Hand-over note after the visit to the server builder

They fit out storage racks for data centres and want more terabytes in each rack unit. They need a hot-swap NVMe solid state drive in the thin E3.S form, 30.72 TB usable. Expect 200,000 a year.

What it must fit (mm):
- Bay, SFF-TA-1008 E3.S 1T: 112.75 ±0.4 long with the card edge, 76 ±0.25 wide, 7.0 to 7.7 thick, no screw or label proud.
- Socket, SFF-TA-1002 1C: 56 contacts at 0.6 pitch on a card edge 1.57 ±0.13 thick and 18.7 wide. It stands 7.5 out of the rear, its middle 10.3 off the centreline and about 4 above the underside. Plugging in takes up to 31 N.
- Their carrier's M3 screws, entering up to 4: one in each long side, 7.6 from the case's rear, and two in front, 67 apart, all 3.75 above the underside.
- Two 1.8 lamp openings in front, 10 and 17 from the centreline, on the side away from the card edge.

What it must do:
- Read at 6,000 MB/s over four PCIe 4.0 lanes, on 12 V and 25 W at most.
- Keep that up in air at 35 °C. Drives sit at 9.3 mm pitch; the air reaches the bays at 3 m/s and runs front to rear.
- Lose no accepted data when the supply is cut. Firmware needs 8 ms at full power.
- Weigh 120 g at most; full chassis are lifted by hand.
- Take a squeeze between finger and thumb without harm to the electronics.
- Pass class A emissions.

Price: they compare cost per terabyte, and memory takes nearly all of it. Everything except the populated board should cost us under US$5.

We place and solder parts, assemble and test in house. Our suppliers cover moulding, sheet metal, extrusion, machining, casting, plating, printing, circuit boards, fasteners, adhesives and chips.

**Design reasoning**

**Where 7.4 mm goes**

The bay accepts 7.0 to 7.7 mm. The thickness will be a clamped stack of lower shell, board and upper shell. The board varies by ±0.13 and I allow ±0.05 for each shell, so ±0.23 in all. Drawn at 7.5, the thickest drive would be 7.73. Drawn at 7.4, the range is 7.17 to 7.63.

The socket puts the card's middle about 4 mm up, so the 1.57 board lies from 3.2 to 4.77. Above it, 2.63 mm divide into a 1.2 chip, a 0.4 gap and 1.03 of metal. Below it, 3.2 mm divide into a 1.4 controller, a 0.4 gap, a 1.1 floor and 0.3 by which the floor stands clear of the feet.

**Sixteen flash packages in eight pairs**

Sixteen 2 TB packages give 32 TB raw for 30.72 usable. All on one face, in four columns at 20 mm pitch, they take 78 of the board's 98.5 mm. The 21 mm controller then has to go underneath anyway, 13.6 W of flash heat (16 x 0.85) leaves through one shell, and the rearmost flash sits in air that three columns have warmed.

I put eight on each face, back to back. Each pair shares one channel, and eight channels at 1.2 GB/s carry 9.6 GB/s. Four would carry 4.8, short of the 6 asked for.

The flash takes the front half, in the coolest air. The controller sits at the rear near the card edge, under the board: above it, 1.6 mm of room would leave a gap of only 0.2.

**A case that carries threads and heat**

- An extruded sleeve is cheap, but sliding the board in would wipe off whatever fills the gaps over the chips.
- Pressed steel shells of 0.8 mm weigh 105 x 76 x 1.6 x 0.00785 = 100 g in their two broad faces alone. The bare board adds about 20 g and the flash and controller 11 g, so 120 g is passed.
- Shells milled from solid would suit, but not within US$5.

So there are two die-cast shells in A380 aluminium. At 200,000 a year the dies pay, and bosses, pins and ledges come free with the casting.

Only the base rides in the bay, on four corner blocks. Their feet ramp into the floor over 1.5 mm, so they don't catch on the bay's lip. The cover stands back 0.15 and has 0.15 of play on the base's lip, so it can't add to the width.

**M3 threads taller than the rim**

The carrier's threads are centred at 3.75 and reach up to 5.25, but the base's rim is at 5.1. The rim therefore arches over each hole, with 0.95 mm of metal round the thread. Full thread runs to 4.5 deep, and the drill's point ends at about 6.5 in a boss 7 long. The cover's screw boss behind leaves no room for more.

**Four screws clamp everything**

Four M2 x 5.5 screws pass through cover and board, with 2.6 mm of thread in the base. Their heads sit 0.4 below the top face. The seam is drawn open by 0.15, so that a board 0.13 thin is still clamped if the castings are true to size.

At about 0.2 N m each screw pulls roughly 0.2 / (0.2 x 0.002) = 500 N. With friction of 0.1 on one face alone, the four hold 200 N against the 31 N of plugging in. Two 1.9 mm pins locate the board, in a round hole at the rear and a slot in front, so the card edge is placed from the nearer pin. If the clamp slipped, the rear pin would take 31 N lengthwise and, as the card edge lies off its line, 11 N sideways: 33 N at a lever of 0.7 mm, or 34 MPa in bending.

**Getting 25 W into the air**

Each drive's share of air is 3 m/s x 76 x 9.3 mm = 2.1 l/s, which 25 W warms by about 10 °C. The two broad faces have 0.016 m². At an estimated 60 W/m²K they run 26 °C above the air, or about 66 °C at mid-length.

The chips can't afford much more. Sheet pads push back at about 40 kPa, and I estimate that the cover gives 0.01 mm per kPa; a 0.4 mm dome would make 7.8 mm. A dispensed two-part silicone filler of 6 W/mK flows out as the case shuts and cures without spring force. Over 0.4 mm it costs the controller 6 x 0.0004 / (6 x 0.0004 m²) = 1 °C.

**Eight milliseconds without a supply**

Twenty-two flat capacitors of 47 µF make 1034 µF. Charged to 12 V and used down to 5 V, at 90% efficiency, they carry 25 W for 2.2 ms. A step-up stage charges them to 27.8 V instead: 0.39 J, or 13.9 ms. Neither the capacitors nor this stage is in the model yet, and room for them must be laid out before release.

**Leaks, lamps and fingers**

A bare ground band 1.2 mm wide runs round the board. Ledges in the base and rails in the cover clamp it, which joins the shells without a gasket. It is interrupted at the card edge and, underneath, at the lamps.

The LEDs, not yet modelled, sit under the board's front edge, and clear polycarbonate pipes bring their light through the wall. A 1.2 mm screen in the base parts the two lamps.

Three pairs of posts pass a squeeze through the board in its rear half. None stand among the flash packages.

**What each process asks**

- Base: cast, then drilled and tapped. Its riding faces have 0.5° of draft and its inside 3°. The long sides step back between the blocks, so the gate's stub stays off the riding faces.
- Cover: cast to size, with wells and screw holes cored and no cutting.
- Both shells get a conversion coat that conducts.
- Board: fourteen-layer glass epoxy, routed and bevelled, with gold fingers.
- Light pipes: moulded, with the gate on the collar, off the optical faces.
- Labels: die-cut polyester film.
- Bought: chips, capacitors, LEDs, screws with a locking patch, and filler in cartridges.

**Order of assembly**

1. Solder the board's underside, then its top.
2. Press the light pipes into the base from inside.
3. Dose filler into base and cover.
4. Lower the board onto its pins, then the cover.
5. Hold the case flat while the filler flows, then drive the screws crosswise.
6. Test, gauge and label.

**Check against the brief**

- Length 112.75 and width 76: drawn mid-limit. That castings keep within ±0.4 and ±0.25 isn't shown; the caster's tolerances must be added up. Thickness: to be tested. The stack gives 7.17 to 7.63, and pressure left in the filler may lift the cover by an estimated 0.05, to 7.68, so every drive is gauged. The top label lies 0.02 below its face, the lower one 0.2 inside the feet.
- Card edge: outline met, 18.7 wide, 7.5 out and 10.3 off the centreline, with its middle at 3.99. The 56 contacts have still to be drawn. Plugging force: met, 200 N against 31.
- M3 holes: met, with full thread to 4.5 deep for screws entering 4. Lamp openings: met, 1.8 wide at 10 and 17.
- 30.72 TB: met, with 1.28 of the 32 TB left as spare.
- 25 W at most: to be tested. Flash at 13.6, the controller at 6 and six DRAM chips at 0.4 W each come to 22 W, which leaves 3 W for conversion losses and the rest.
- 6,000 MB/s: to be tested. Signal quality at speed is unproven.
- Full speed at 35 °C: to be tested. I estimate 69 °C at the hottest flash, and firmware slows the drive at about 70, so there is no margin. With 1.4 l/s it would run about 13 °C hotter and slow down. The drive depends on ducted air: the builder has yet to confirm 2.1 l/s a drive. With less, the flash's power must come down.
- 8 ms: to be tested. I calculate 10.5 ms with capacitors 20% low and charge 3% low.
- 120 g: not shown. The modelled parts make about 100 g; capacitors, small parts and the board's copper must be added.
- Squeeze: to be tested. Over the flash it passes through the cured filler into the packages.
- Class A: to be tested.
- Hot swap: to be tested, with the input switch to limit inrush.
- US$5: not costed; suppliers' quotes must settle it. Cast shells, an uncut cover, four screws and no gasket serve it.

Still open: a thin board leaves only 0.02 of the seam, which 0.05 of error in one casting can close before the board is clamped. It must be drawn at least 0.23 open, and the castings' seat heights need gauging.

Trade-offs I accept: the seam isn't watertight. The second lamp's amber and blue LEDs sit off their pipe's axis and will look dimmer than the green. Flash and controller use our own ball layouts, which the chip suppliers must agree to.

design.py (build123d, millimetres) builds the pieces and their assembly, and ends with product, the parts list, where each made piece names the folder of its shop programs. Its other words: bodies: what moves as one, the first standing still; joins: how the copies of a body hold; order: each copy with the way it comes from, and how far; show: about six seconds of the product at work; part_of: the larger machine; yearly: how many are made in a year; spec: the ratings, loads, sizes and flows of such a product; tools: tool points with their payload.

FILE: design.py
"""E3.S NVMe solid state drive, 30.72 TB. The lamp end is at -x, the card edge at +x."""
from math import atan, degrees, radians, tan

from build123d import *


# Case: SFF-TA-1008, E3.S 1T
OVERALL, WIDTH, HEIGHT, TONGUE_OUT = 112.75, 76, 7.5, 7.5
LENGTH = OVERALL - TONGUE_OUT
TOP_Z = HEIGHT - 0.1  # the standard takes 7 to 7.7; the thickest board and castings give 7.63
CORNER_R, COVER_EDGE_R, BASE_EDGE_R = 3, 1.3, 0.4
RIM_Z, SEAM, DRAFT_OUT, DRAFT_IN = 5.1, 0.15, 1, 3  # the hairline lets the screws clamp the thinnest board too
BLOCK_X, BLOCK_Y, FOOT, BLOCK_DRAFT = 11, 10, 0.3, 0.5  # corner blocks ride in the bay, seat the carrier, and stand proud of the floor
LEDGE_Z, LEDGE_H, RELIEF, RUN_OUT, BAND_DRAFT = 2.8, 0.2, 0.3, 1.5, 2  # between the blocks the wall steps in twice
SKIRT, LIP, LIP_H, LIP_PLAY, ROOT_R = 1.15, 1, 1, 0.15, 0.8  # stepped rim and inside corners; the cover stands back by its play
WALL = SKIRT + LIP_PLAY + LIP

# Board and card edge: SFF-TA-1002, type 1C
BOARD_Z, BOARD_T = 3.2, 1.57
BOARD_TOP = BOARD_Z + BOARD_T
TONGUE_W, TONGUE_Y, TONGUE_CHAMFER, BEVEL, BEVEL_DEPTH = 18.7, -10.3, 0.6, 20, 0.9
TIP_X = LENGTH / 2 + TONGUE_OUT
BOARD_PLAY, BOARD_R, TONGUE_PLAY = 0.7, 1, 0.5
BOARD_REAR, BOARD_SIDE = LENGTH / 2 - WALL - BOARD_PLAY, WIDTH / 2 - WALL - BOARD_PLAY

# Case screws: M2, wafer head, six-lobe T6
SCREW_X, SCREW_Y = 45.5, 27.5
SCREWS = [(x, y) for x in (-SCREW_X, SCREW_X) for y in (-SCREW_Y, SCREW_Y)]
HEAD_D, HEAD_H, HEAD_R, DRIVE_D, DRIVE_DEPTH = 6, 0.9, 0.3, 1.75, 0.6
WELL_D, WELL_DEPTH, WELL_R = 6.6, 1.3, 0.5
SCREW_D, SCREW_PITCH, SCREW_L, COVER_HOLE, BOARD_HOLE, CLAMP_D = 2, 0.4, 5.5, 2.6, 2.5, 6
SEAT_L, SEAT_W, PIN_SEAT_W, SEAT_R = 11.5, 14, 18.5, 0.5  # board seats, measured from the case's corners
PINS, PIN_D, PIN_H, PIN_HOLE, PIN_SLOT = [(-46, -22), (46, 22)], 1.9, 1.4, 2, 2.6  # locate the board by a slot in front and a hole behind
POSTS, POST_D, POST_DRAFT = [(12, 0.5), (28, 13.6), (30, -14.5)], 2, 20  # in both shells, to carry a grip through the board

# Mounting holes: M3 to SFF-TA-1008, one in each side and two in front
MOUNT_D, MOUNT_PITCH, MOUNT_SINK, MOUNT_Z, SIDE_X = 3, 0.5, 4, HEIGHT / 2, 45
ARCH_R, ARCH_BLEND = 2.45, 1.2
FRONT_Y, MOUNT_THREAD, DRILL_POINT, BOSS_L, BOSS_CHAMFER = 33.5, 4.5, 140, 7, 1.4  # the thread is full to this depth
TAP_DEPTH = MOUNT_THREAD + 1.5 * MOUNT_PITCH  # with the lead of a bottoming tap, form E
MOUNT_DEPTH = TAP_DEPTH + 1.5 * MOUNT_PITCH
SIDE_MOUNTS = [Plane((SIDE_X, s * WIDTH / 2, MOUNT_Z), (-s, 0, 0), (0, s, 0)) for s in (-1, 1)]
FRONT_MOUNTS = [Plane((-LENGTH / 2, s * FRONT_Y, MOUNT_Z), (0, -1, 0), (-1, 0, 0)) for s in (-1, 1)]
MOUNTS = SIDE_MOUNTS + FRONT_MOUNTS

# Lamps: two apertures of 1.8 to SFF-TA-1008, with a screen between them
LAMP_YS, LAMP_Z, APERTURE, SCREEN_L, SCREEN_T = (10, 17), 2.9, 1.8, 8, 1.2  # on the axis of the LEDs under the board
PIPE_D, PIPE_L, PIPE_SUNK, COLLAR_D, COLLAR_L, PIPE_PLAY = 1.7, 2.5, 0.1, 2.2, 0.8, 0.3
RIBS, RIB_R, RIB_L, RIB_CRUSH = 4, 0.25, 1.8, 0.08  # crush ribs hold a pipe in its aperture
COLLAR_X = -LENGTH / 2 + PIPE_SUNK + PIPE_L
BOARD_FRONT = COLLAR_X + COLLAR_L + PIPE_PLAY

# Shield: ledges in the base and rails in the cover clamp a bare, stitched ground band round the board
LAND, LEDGE_GAP, RAIL_DRAFT = 1.2, 5, 10  # the ledges stop short of the lamps and the tongue
FRONT_LEDGE_END, REAR_LEDGE_END = LAMP_YS[0] - LEDGE_GAP, TONGUE_Y + TONGUE_W / 2 + LEDGE_GAP
RAIL_X = (BOSS_L + BOARD_PLAY + BOARD_R - LENGTH / 2, SIDE_X - ARCH_R - BOARD_PLAY - BOARD_R)
RAILS = [*[[(x, s * (BOARD_SIDE - LAND / 2)) for x in RAIL_X] for s in (-1, 1)],
         [(BOARD_FRONT + LAND / 2, y) for y in (-SCREW_Y, SCREW_Y)],
         [(BOARD_REAR - LAND / 2, y) for y in (REAR_LEDGE_END - LAND, SCREW_Y)]]

# Chips
FLASH_L, FLASH_W, FLASH_H = 18, 14, 1.2
FLASH_X, FLASH_PITCH, FLASH_GRID = -21.4, (20, 17), (2, 4)  # back to back on both faces
FLASH_AT = [(FLASH_X + p.position.X, p.position.Y) for p in GridLocations(*FLASH_PITCH, *FLASH_GRID)]
DRAM_L, DRAM_W, DRAM_X, DRAM_Y, DRAM_PITCH, DRAM_SHIFT = 7.5, 11, 12.8, 23.6, 9.6, 2.4  # as high as the flash
LOWER_DRAM_AT = [(DRAM_X + n * DRAM_PITCH, DRAM_Y) for n in range(3)]
UPPER_DRAM_AT = [(x + DRAM_SHIFT, y) for x, y in LOWER_DRAM_AT]  # each chip's vias come out between the ball rows of the one opposite
CONTROLLER_W, CONTROLLER_H, CONTROLLER_AT = 21, 1.4, (28, 0)  # under the board
POWER_W, POWER_H, SWITCH_AT, CONVERTER_AT = 4, 0.9, (42.6, -20.3), [(3.6 + 9.8 * n, -21.8) for n in range(4)]  # on top
FLASH_WATTS, DRAM_WATTS, CONTROLLER_WATTS = 0.85, 0.4, 6

# Pockets in the cover keep it off the bare ends of the tall ceramic capacitors at the converters and the input switch
BUS_CAP_X, RAIL_CAP_X, RAIL_CAP_Y, SWITCH_CAP_X = 3.7, 3.9, -8.1, -3.8  # from the chip's middle
SWITCH_CAP_AT = (SWITCH_AT[0] + SWITCH_CAP_X, SWITCH_AT[1])
CONVERTER_CAPS_AT = [(x + s * dx, y + dy) for x, y in CONVERTER_AT for dx, dy in ((BUS_CAP_X, 0), (RAIL_CAP_X, RAIL_CAP_Y)) for s in (-1, 1)]
POCKET_L, POCKET_W, POCKET_R, POCKET_DEPTH = 2.5, 3.2, 0.5, 0.12

# Thermal pads: a dose of liquid gap filler for each chip flows out to the gap as the case shuts, and cures there with no spring force
GAP, PAD_MARGIN, PAD_R = 0.4, 0.5, 1  # the filler takes up the scatter of chips and castings, from 0.15 to 1
FLOOR_Z = BOARD_Z - CONTROLLER_H - GAP
PLATFORM_Z = BOARD_Z - FLASH_H - GAP
CEILING_Z = BOARD_TOP + FLASH_H + GAP

# Labels
LABEL_L, LABEL_W, LABEL_X, LABEL_R, LABEL_CLIP, LABEL_T = 22, 43, -37, 1, 6, 0.1
RECESS_PLAY, RECESS_DEPTH = 0.15, 0.12
RATING_L, RATING_W = 70, 50

# Relieved walls: a plane across each (x inward, y up), and half its span between the blocks
RELIEFS = [(Plane((0, -WIDTH / 2, 0), (0, 1, 0), (1, 0, 0)), LENGTH / 2 - BLOCK_X),
           (Plane((0, WIDTH / 2, 0), (0, -1, 0), (-1, 0, 0)), LENGTH / 2 - BLOCK_X),
           (Plane((LENGTH / 2, 0, 0), (-1, 0, 0), (0, 1, 0)), WIDTH / 2 - BLOCK_Y)]
CORNERS = [(sx, sy) for sx in (-1, 1) for sy in (-1, 1)]


def facing_down(z):
    """A sketch plane for features that taper downward; its y is the product's -y."""
    return -Plane.XY.offset(z)


def outline(inset=0):
    return RectangleRounded(LENGTH - 2 * inset, WIDTH - 2 * inset, max(CORNER_R - inset, ROOT_R))


def arch(gap):
    """The seam's way over a mounting hole, about the hole's axis."""
    rim = RIM_Z - MOUNT_Z + gap
    with BuildSketch(mode=Mode.PRIVATE) as shape:
        with Locations((0, rim)):
            Rectangle(3 * ARCH_R, ARCH_R, align=(Align.CENTER, Align.MAX))
        Circle(ARCH_R + gap)
        fillet(shape.vertices().sort_by_distance((0, rim + ARCH_R))[:2], ARCH_BLEND - gap)
        split(bisect_by=Plane.XZ.offset(-rim), keep=Keep.BOTTOM)
    return shape.sketch


def post(height):
    """A post that widens from its tip on the board."""
    return Cone(POST_D / 2, POST_D / 2 + height * tan(radians(POST_DRAFT)), height, align=(Align.CENTER, Align.CENTER, Align.MIN))


def base_casting():
    lip_top, seat_top, screen = RIM_Z + LIP_H, BOARD_Z + SEAT_R, (-LENGTH / 2, -sum(LAMP_YS) / 2)
    with BuildPart() as boss:  # behind a mounting hole
        with BuildSketch(Plane.XY.offset(-WALL + LIP / 2)):
            Circle(ARCH_R)
            Rectangle(2 * ARCH_R, ARCH_R - LIP, align=(Align.CENTER, Align.MAX))
        extrude(amount=-BOSS_L)
        split(bisect_by=Plane((0, 0, -BOSS_L)).rotated((DRAFT_IN, 0, 0)))
        split(bisect_by=Plane((0, ARCH_R, BOSS_CHAMFER - BOSS_L)).rotated((45, 0, 0)))  # clears the cover's screw boss
        split(bisect_by=Plane.XZ.offset(ARCH_R - LIP), keep=Keep.BOTTOM)
    with BuildPart() as room:  # inside of the base
        with BuildSketch(facing_down(lip_top)):
            outline(WALL)
        extrude(amount=lip_top - BOARD_Z, taper=DRAFT_IN)
        with Locations(MOUNTS):
            add(boss.part, mode=Mode.SUBTRACT)
        with Locations([(-LENGTH / 2, s * WIDTH / 2, 0) for s in (-1, 1)]):  # webs to the side walls
            Box(2 * BOSS_L - LIP, WIDTH - 2 * FRONT_Y, 2 * HEIGHT, mode=Mode.SUBTRACT)
        fillet(room.edges().group_by(Axis.Z)[0], SEAT_R)
        with BuildSketch(facing_down(seat_top)) as below:  # round the board's seats and ledges and the lamps' screen
            outline(WALL + (lip_top - seat_top) * tan(radians(DRAFT_IN)))
            for sx, sy in CORNERS:
                with Locations((sx * LENGTH / 2, -sy * WIDTH / 2)):
                    Rectangle(2 * SEAT_L, 2 * (PIN_SEAT_W if sx == sy else SEAT_W), mode=Mode.SUBTRACT)
            for s, face, end in ((-1, BOARD_FRONT + LAND, FRONT_LEDGE_END), (1, BOARD_REAR - LAND, REAR_LEDGE_END)):
                wall = s * LENGTH / 2
                Polygon((face, -s * WIDTH / 2), (face, -end), (wall, wall - face - end), (wall, -s * WIDTH / 2), align=None, mode=Mode.SUBTRACT)
            Rectangle(LENGTH, 2 * (BOARD_SIDE - LAND), mode=Mode.INTERSECT)
            fillet(below.vertices(), 1.5 * ROOT_R)
            with Locations(screen):
                SlotOverall(2 * SCREEN_L, SCREEN_T, mode=Mode.SUBTRACT)
            fillet(below.vertices().sort_by_distance(screen)[:2], 1.5 * ROOT_R)
        extrude(amount=seat_top - FLOOR_Z, taper=DRAFT_IN)
        fillet(room.edges().group_by(Axis.Z)[0], ROOT_R)
    with BuildPart() as underside:  # the floor's relief ramps up from the feet, so that they ride over the bay's lip
        for across, span in ((Plane.XZ, LENGTH - 2 * BLOCK_X), (Plane.YZ, WIDTH - 2 * BLOCK_Y)):
            with BuildSketch(across):
                Trapezoid(span, FOOT, degrees(atan(FOOT / RUN_OUT)), align=(Align.CENTER, Align.MIN))
            extrude(amount=LENGTH, both=True)
        with Locations(SCREWS):
            Cone(CLAMP_D / 2, CLAMP_D / 2 + RUN_OUT, FOOT, align=(Align.CENTER, Align.CENTER, Align.MIN), mode=Mode.SUBTRACT)
    with BuildPart() as base:
        with BuildSketch(MOUNTS):
            add(arch(0))
        extrude(amount=-WALL + LIP / 2)
        with BuildSketch(Plane.XY.offset(RIM_Z)):
            outline()
        extrude(amount=ARCH_R, taper=BLOCK_DRAFT, mode=Mode.INTERSECT)
        with BuildSketch(facing_down(RIM_Z)):
            outline()
        extrude(amount=RIM_Z, taper=BLOCK_DRAFT)
        fillet(base.edges().group_by(Axis.Z)[0], BASE_EDGE_R)
        with BuildSketch(Plane.XY.offset(RIM_Z)):
            outline(SKIRT + LIP_PLAY)
        extrude(amount=LIP_H, taper=DRAFT_IN)
        # walls and floor are relieved between the corner blocks
        slope, ledge_top = tan(radians(BAND_DRAFT)), LEDGE_Z + LEDGE_H
        for across, half_span in RELIEFS:
            for along, out in ((-half_span, 1), (RUN_OUT - half_span, 0), (half_span - RUN_OUT, 0), (half_span, 1)):
                with BuildSketch(across.offset(along)), Locations((-out * 2.5 * RELIEF, 0)):
                    Polygon((-1, 0), (RELIEF + LEDGE_Z * slope, 0), (RELIEF, LEDGE_Z), (2 * RELIEF, ledge_top),
                            (2 * RELIEF + (RIM_Z - ledge_top) * slope, RIM_Z), (-1, RIM_Z), align=None)
            loft(ruled=True, mode=Mode.SUBTRACT)
        add(underside.part, mode=Mode.SUBTRACT)
        add(room.part, mode=Mode.SUBTRACT)
        with Locations(MOUNTS):
            add(boss.part)
        with BuildSketch(Plane.XY.offset(FLOOR_Z)):  # platforms under flash and DRAM
            with Locations(FLASH_AT):
                RectangleRounded(FLASH_L, FLASH_W, PAD_R)
            with Locations(LOWER_DRAM_AT):
                RectangleRounded(DRAM_L, DRAM_W, PAD_R)
        extrude(amount=PLATFORM_Z - FLOOR_Z, taper=45)
        with Locations([Location((x, y, BOARD_Z), (180, 0, 0)) for x, y in POSTS]):
            post(BOARD_Z - FLOOR_Z)
        with BuildSketch(Plane.XY.offset(BOARD_Z)):  # locating pins
            with Locations(PINS):
                Circle(PIN_D / 2)
        extrude(amount=PIN_H, taper=DRAFT_IN)
        with BuildSketch(Plane.YZ.offset(LENGTH / 2)):  # notch for the tongue
            with Locations((TONGUE_Y, ledge_top)):
                Trapezoid(TONGUE_W + 2 * TONGUE_PLAY, HEIGHT, 90 + DRAFT_OUT, align=(Align.CENTER, Align.MIN))
        extrude(amount=-WALL - LIP, mode=Mode.SUBTRACT)
    return base.part


def make_base():
    core_r, sink_r = (MOUNT_D - MOUNT_PITCH) / 2, MOUNT_SINK / 2
    with BuildPart() as tapped:  # blind M3, countersunk
        with BuildSketch(Plane.XZ):
            Polygon((0, 0), (0, -MOUNT_DEPTH - core_r / tan(radians(DRILL_POINT / 2))), (core_r, -MOUNT_DEPTH),
                    (core_r, -TAP_DEPTH), (MOUNT_D / 2, -TAP_DEPTH), (MOUNT_D / 2, MOUNT_D / 2 - sink_r), (sink_r, 0), align=None)
        revolve(axis=Axis.Z)
    casting = base_casting()
    with BuildPart() as base:
        add(casting)
        with Locations(MOUNTS):
            add(tapped.part, mode=Mode.SUBTRACT)
        with Locations(SCREWS):
            Hole(SCREW_D / 2)
        with BuildSketch(Plane.YZ.offset(-LENGTH / 2)):
            with Locations([(y, LAMP_Z) for y in LAMP_YS]):
                Circle(APERTURE / 2)
        extrude(amount=WALL + LIP, mode=Mode.SUBTRACT)
    return base.part


def make_cover():
    edge_z, well_z, boss_h = RIM_Z + SEAM, TOP_Z - WELL_DEPTH, CEILING_Z - BOARD_TOP
    with BuildPart() as room:
        with BuildSketch(Plane.XY.offset(edge_z)):
            outline(SKIRT)
        extrude(amount=CEILING_Z - edge_z, taper=DRAFT_IN)
        fillet(room.edges().group_by(Axis.Z)[-1], ROOT_R / 2)
    with BuildPart() as cover:
        with BuildSketch(Plane.XY.offset(edge_z)):
            outline(LIP_PLAY)
        extrude(amount=TOP_Z - edge_z, taper=DRAFT_OUT)
        fillet(cover.edges().group_by(Axis.Z)[-1], COVER_EDGE_R)
        add(room.part, mode=Mode.SUBTRACT)
        with BuildSketch(MOUNTS):
            add(arch(SEAM))
        extrude(amount=-WALL, mode=Mode.SUBTRACT)
        with Locations([(x, y, BOARD_TOP) for x, y in SCREWS]):  # bosses that clamp the board
            Cone(CLAMP_D / 2, CLAMP_D / 2 + boss_h, boss_h, align=(Align.CENTER, Align.CENTER, Align.MIN))
        with Locations([(x, y, BOARD_TOP) for x, y in POSTS]):
            post(boss_h)
        with BuildSketch(Plane.XY.offset(BOARD_TOP)):  # rails on the board's ground band, which also stiffen the cover
            for a, b in RAILS:
                SlotCenterPoint((Vector(a) + b) / 2, b, LAND)
        extrude(amount=boss_h, taper=-RAIL_DRAFT)
        with BuildSketch(Plane.XY.offset(CEILING_Z + POCKET_DEPTH)) as pockets:  # over the tall capacitors
            with Locations(*CONVERTER_CAPS_AT, SWITCH_CAP_AT):
                Rectangle(POCKET_L, POCKET_W)
            fillet(pockets.vertices(), POCKET_R)
        extrude(amount=-POCKET_DEPTH, taper=-45, mode=Mode.SUBTRACT)
        with BuildSketch(facing_down(TOP_Z)):
            with Locations(SCREWS):
                Circle(WELL_D / 2)
        extrude(amount=WELL_DEPTH, taper=DRAFT_IN, mode=Mode.SUBTRACT)
        fillet([e for w in cover.faces().sort_by(Axis.Z)[-1].inner_wires() for e in w.edges()], WELL_R)
        with BuildSketch(Plane.XY.offset(BOARD_TOP)):
            with Locations(SCREWS):
                Circle(COVER_HOLE / 2)
        extrude(amount=well_z - BOARD_TOP, taper=DRAFT_IN, mode=Mode.SUBTRACT)
        with BuildSketch(Plane.XY.offset(TOP_Z)):
            with Locations((LABEL_X, 0)):
                RectangleRounded(LABEL_L + 2 * RECESS_PLAY, LABEL_W + 2 * RECESS_PLAY, LABEL_R + RECESS_PLAY)
        extrude(amount=-RECESS_DEPTH, mode=Mode.SUBTRACT)
    return cover.part


def make_board():
    boss_r = ARCH_R + BOARD_PLAY
    with BuildPart() as board:
        with BuildSketch() as plan:
            with Locations(((BOARD_FRONT + BOARD_REAR) / 2, 0)):
                Rectangle(BOARD_REAR - BOARD_FRONT, 2 * BOARD_SIDE)
            for s in (-1, 1):  # corners are cut away round the mounting bosses
                with Locations((-LENGTH / 2, s * WIDTH / 2)):
                    Rectangle(2 * (BOSS_L + BOARD_PLAY), 2 * (WIDTH / 2 - FRONT_Y + boss_r), mode=Mode.SUBTRACT)
                with Locations((LENGTH / 2, s * WIDTH / 2)):
                    Rectangle(2 * (LENGTH / 2 - SIDE_X + boss_r), 2 * (BOSS_L + BOARD_PLAY), mode=Mode.SUBTRACT)
            with Locations((BOARD_REAR, TONGUE_Y)):
                Rectangle(TIP_X - BOARD_REAR, TONGUE_W, align=(Align.MIN, Align.CENTER))
            fillet(plan.vertices().filter_by_position(Axis.X, -LENGTH / 2, LENGTH / 2), BOARD_R)
            chamfer(plan.vertices().group_by(Axis.X)[-1], TONGUE_CHAMFER)
            with Locations(SCREWS):
                Circle(BOARD_HOLE / 2, mode=Mode.SUBTRACT)
            with Locations(PINS[0]):
                SlotOverall(PIN_SLOT, PIN_HOLE, mode=Mode.SUBTRACT)
            with Locations(PINS[1]):
                Circle(PIN_HOLE / 2, mode=Mode.SUBTRACT)
        extrude(amount=BOARD_T)
        with BuildSketch(Plane.XZ):  # the card edge's bevel
            for z, way in ((0, 1), (BOARD_T, -1)):
                Polygon((TIP_X - BEVEL_DEPTH, z), (TIP_X, z), (TIP_X, z + way * BEVEL_DEPTH * tan(radians(BEVEL))), align=None)
        extrude(amount=WIDTH / 2, both=True, mode=Mode.SUBTRACT)
    return board.part


def make_light_pipe():
    with BuildPart() as rib:
        Cylinder(RIB_R, RIB_L, align=(Align.CENTER, Align.CENTER, Align.MIN))
        chamfer(rib.edges().group_by(Axis.Z)[-1], 0.6 * RIB_R)
    with BuildPart() as pipe:
        with BuildSketch():
            Circle(PIPE_D / 2)
        extrude(amount=PIPE_L, taper=DRAFT_OUT / 2)
        with PolarLocations((APERTURE + RIB_CRUSH) / 2 - RIB_R, RIBS, 45):
            add(rib.part)
        with BuildSketch(facing_down(0)):
            Circle(COLLAR_D / 2)
        extrude(amount=COLLAR_L, taper=DRAFT_OUT)
    return pipe.part


def sheet(length, width, radius, thickness):
    with BuildPart() as flat:
        with BuildSketch():
            RectangleRounded(length, width, radius)
        extrude(amount=thickness)
    return flat.part


def make_flash_pad():
    return sheet(FLASH_L - 2 * PAD_MARGIN, FLASH_W - 2 * PAD_MARGIN, PAD_R, GAP)


def make_dram_pad():
    return sheet(DRAM_L - 2 * PAD_MARGIN, DRAM_W - 2 * PAD_MARGIN, PAD_R, GAP)


def make_controller_pad():
    return sheet(CONTROLLER_W - 2 * PAD_MARGIN, CONTROLLER_W - 2 * PAD_MARGIN, PAD_R, GAP)


def make_power_pad():
    return sheet(POWER_W, POWER_W, PAD_R, CEILING_Z - BOARD_TOP - POWER_H)


def make_rating_label():
    return sheet(RATING_L, RATING_W, LABEL_R, LABEL_T)


def make_top_label():
    with BuildPart() as label:
        with BuildSketch() as plan:
            Rectangle(LABEL_L, LABEL_W)
            chamfer(plan.vertices().sort_by_distance((LABEL_L, LABEL_W))[0], LABEL_CLIP)
            fillet(plan.vertices(), LABEL_R)
        extrude(amount=LABEL_T)
    return label.part


def make_screw():
    with BuildPart() as screw:
        Cylinder(HEAD_D / 2, HEAD_H, align=(Align.CENTER, Align.CENTER, Align.MIN))
        fillet(screw.edges().group_by(Axis.Z)[-1], HEAD_R)
        Cylinder(SCREW_D / 2, SCREW_L, align=(Align.CENTER, Align.CENTER, Align.MAX))
        with BuildSketch(Plane.XY.offset(HEAD_H)):
            Circle(DRIVE_D / 2)
            with PolarLocations(0.55 * DRIVE_D, 6):
                Circle(0.19 * DRIVE_D, mode=Mode.SUBTRACT)
        extrude(amount=-DRIVE_DEPTH, mode=Mode.SUBTRACT)
    return screw.part


def package(length, width, height):
    with BuildPart() as chip:
        Box(length, width, height, align=(Align.CENTER, Align.CENTER, Align.MIN))
    return chip.part


def make_flash():
    return package(FLASH_L, FLASH_W, FLASH_H)

def make_dram():
    return package(DRAM_L, DRAM_W, FLASH_H)


def make_controller():
    return package(CONTROLLER_W, CONTROLLER_W, CONTROLLER_H)


def make_power_chip():
    return package(POWER_W, POWER_W, POWER_H)


if __name__ == "__main__":
    flash, dram, converter, pipe, screw = make_flash(), make_dram(), make_power_chip(), make_light_pipe(), make_screw()
    flash_pad, dram_pad, power_pad = make_flash_pad(), make_dram_pad(), make_power_pad()
    assembly = Compound(children=[
        Location() * make_base(),  # Base-1
        Location() * make_cover(),  # Cover-1
        Location((0, 0, BOARD_Z)) * make_board(),  # Board-1
        Location((*CONTROLLER_AT, BOARD_Z), (180, 0, 0)) * make_controller(),  # Controller-1
        *[Location((x, y, BOARD_TOP)) * flash for x, y in FLASH_AT],  # Flash package
        *[Location((x, y, BOARD_Z), (180, 0, 0)) * flash for x, y in FLASH_AT],  # Flash package
        *[Location((x, y, BOARD_TOP)) * dram for x, y in UPPER_DRAM_AT],  # DRAM package
        *[Location((x, y, BOARD_Z), (180, 0, 0)) * dram for x, y in LOWER_DRAM_AT],  # DRAM package
        *[Location((x, y, BOARD_TOP)) * converter for x, y in CONVERTER_AT],  # Converter
        Location((*SWITCH_AT, BOARD_TOP)) * make_power_chip(),  # Input switch-1
        *[Location((x, y, z)) * flash_pad for z in (CEILING_Z - GAP, PLATFORM_Z) for x, y in FLASH_AT],  # Flash pad
        *[Location((x, y, z)) * dram_pad for z, row in ((CEILING_Z - GAP, UPPER_DRAM_AT), (PLATFORM_Z, LOWER_DRAM_AT)) for x, y in row],  # DRAM pad
        *[Location((x, y, BOARD_TOP + POWER_H)) * power_pad for x, y in [*CONVERTER_AT, SWITCH_AT]],  # Power pad
        Location((*CONTROLLER_AT, FLOOR_Z)) * make_controller_pad(),  # Controller pad-1
        *[Location((COLLAR_X, y, LAMP_Z), (0, -90, 0)) * pipe for y in LAMP_YS],  # Light pipe
        *[Location((x, y, TOP_Z - WELL_DEPTH)) * screw for x, y in SCREWS],  # Case screw
        Location((LABEL_X, 0, TOP_Z - RECESS_DEPTH)) * make_top_label(),  # Top label-1
        Location((0, 0, FOOT - LABEL_T)) * make_rating_label(),  # Rating label-1
    ])


def copies(name, places, skip=0):
    """Names of a piece's copies at these places; skip=1 gives the second set, under the board."""
    return [f"{name}-{skip * len(places) + n + 1}" for n in range(len(places))]


def filler(millilitres):
    return {"bought": f"thermal pad cured in place: {millilitres} ml of dispensed two-part silicone gap filler, 6 W/mK",
            "material": "silicone", "finish": "#8fa6d8 rubber", "grams": 3 * millilitres}


UP, DOWN = [0, 0, 1], [0, 0, -1]
UPPER_CHIPS = copies("Flash package", FLASH_AT) + copies("DRAM package", UPPER_DRAM_AT) + copies("Converter", CONVERTER_AT) + ["Input switch-1"]
LOWER_CHIPS = copies("Flash package", FLASH_AT, 1) + copies("DRAM package", LOWER_DRAM_AT, 1) + ["Controller-1"]
UPPER_PADS = copies("Flash pad", FLASH_AT) + copies("DRAM pad", UPPER_DRAM_AT) + copies("Power pad", [*CONVERTER_AT, SWITCH_AT])
LOWER_PADS = copies("Flash pad", FLASH_AT, 1) + copies("DRAM pad", LOWER_DRAM_AT, 1) + ["Controller pad-1"]
product = {
    "name": "E3.S NVMe solid state drive, 30.72 TB",
    "yearly": 200000,
    "part_of": "server",
    "pieces": {
        "Base": {"folder": "base", "material": "aluminium A380", "finish": "aluminium",
                 "threads": [{"male": False, "d": MOUNT_D, "pitch": MOUNT_PITCH, "from": m.origin, "to": m.offset(-MOUNT_THREAD).origin} for m in MOUNTS]},
        "Cover": {"folder": "cover", "material": "aluminium A380", "finish": "aluminium"},
        "Board": {"folder": "board", "material": "FR4", "finish": "#0b6b45 plastic"},
        "Light pipe": {"folder": "light_pipe", "material": "PC", "finish": "clear"},
        "Flash pad": filler(0.09),
        "DRAM pad": filler(0.03),
        "Controller pad": filler(0.16),
        "Power pad": filler(0.01),
        "Top label": {"folder": "top_label", "material": "PET", "finish": "#4f00b5 plastic"},
        "Rating label": {"folder": "rating_label", "material": "PET", "finish": "white plastic"},
        "Controller": {"bought": f"NVMe controller chip, BGA-625 21 x 21, {CONTROLLER_WATTS} W", "finish": "black plastic", "grams": 1.6},
        "Flash package": {"bought": f"QLC NAND flash chip 2 TB, BGA-152 14 x 18, {FLASH_WATTS} W", "finish": "black plastic", "grams": 0.6},
        "DRAM package": {"bought": f"DDR4 chip 16 Gb, FBGA-78 7.5 x 11, {DRAM_WATTS} W", "finish": "black plastic", "grams": 0.2},
        "Converter": {"bought": "step-down converter chip with enable and power-good, QFN-24 4 x 4", "finish": "black plastic", "grams": 0.04},
        "Input switch": {"bought": "eFuse chip 12 V 5 A, QFN-24 4 x 4", "finish": "black plastic", "grams": 0.04},
        "Case screw": {"bought": f"wafer-head six-lobe screw M2x{SCREW_L} with locking patch", "material": "steel", "finish": "blackened steel", "grams": 0.3,
                       "threads": [{"male": True, "d": SCREW_D, "pitch": SCREW_PITCH, "from": [0, 0, 0], "to": [0, 0, -SCREW_L]}]},
    },
    "bodies": {"drive": ["Base-1"]},
    "joins": [*[[chip, "Board-1", "solder"] for chip in UPPER_CHIPS + LOWER_CHIPS],
              *[[pipe, "Base-1", "press"] for pipe in copies("Light pipe", LAMP_YS)],
              # the filler clings to the shell that it cures on, and labels hold by their own adhesive face
              *[[pad, "Cover-1", "glue"] for pad in UPPER_PADS], *[[pad, "Base-1", "glue"] for pad in LOWER_PADS],
              ["Top label-1", "Cover-1", "glue"], ["Rating label-1", "Base-1", "glue"]],
    "order": [
        {"group": "board", "steps": [{"put": ["Board-1"]},
                                     {"put": LOWER_CHIPS, "from": DOWN, "travel": 10},
                                     {"put": UPPER_CHIPS, "from": UP, "travel": 10}]},
        {"group": "cover", "steps": [{"put": ["Cover-1"]}, {"put": UPPER_PADS, "from": DOWN, "travel": 10}]},
        {"put": ["Base-1"]},
        {"put": copies("Light pipe", LAMP_YS), "path": [[4, 0, 0], [0, 0, 10]]},
        {"put": LOWER_PADS, "from": UP, "travel": 10},
        {"put": ["@board"], "from": UP, "travel": 15},
        {"put": ["@cover"], "from": UP, "travel": 15},
        {"put": copies("Case screw", SCREWS), "from": UP, "travel": 12},
        {"put": ["Top label-1"], "from": UP, "travel": 10},
        {"put": ["Rating label-1"], "from": DOWN, "travel": 10},
    ],
    "show": [{"light": True, "seconds": 2}, {"light": False, "seconds": 1}, {"light": True, "seconds": 3}],
    "spec": {"size": [OVERALL, WIDTH, TOP_Z], "grams": 100, "volts": 12, "watts": 25,
             "mates": [["Base-1", "E3.S"], ["Base-1", "M3"]],
             # Grip and latch are on the server's carrier, and a tool is needed only to screw that to the base
             "swap": {"pull": [-1, 0, 0], "grip": "Base-1", "tools": True},
             # No air enters: the host's air runs from front to rear over both faces of the closed case
             # 3 m/s is its speed ahead of the bays: at their pitch of 9.3 that is 2.1 l/s a drive, and 13 m/s in the gap between two drives
             "air": {"in": [-1, 0, 0], "watts": 25, "rise": 10, "m_s": 3},
             "loads": [{"on": "Board-1", "newtons": 31, "way": [-1, 0, 0], "at": [TIP_X, TONGUE_Y, BOARD_Z + BOARD_T / 2]}]},
}
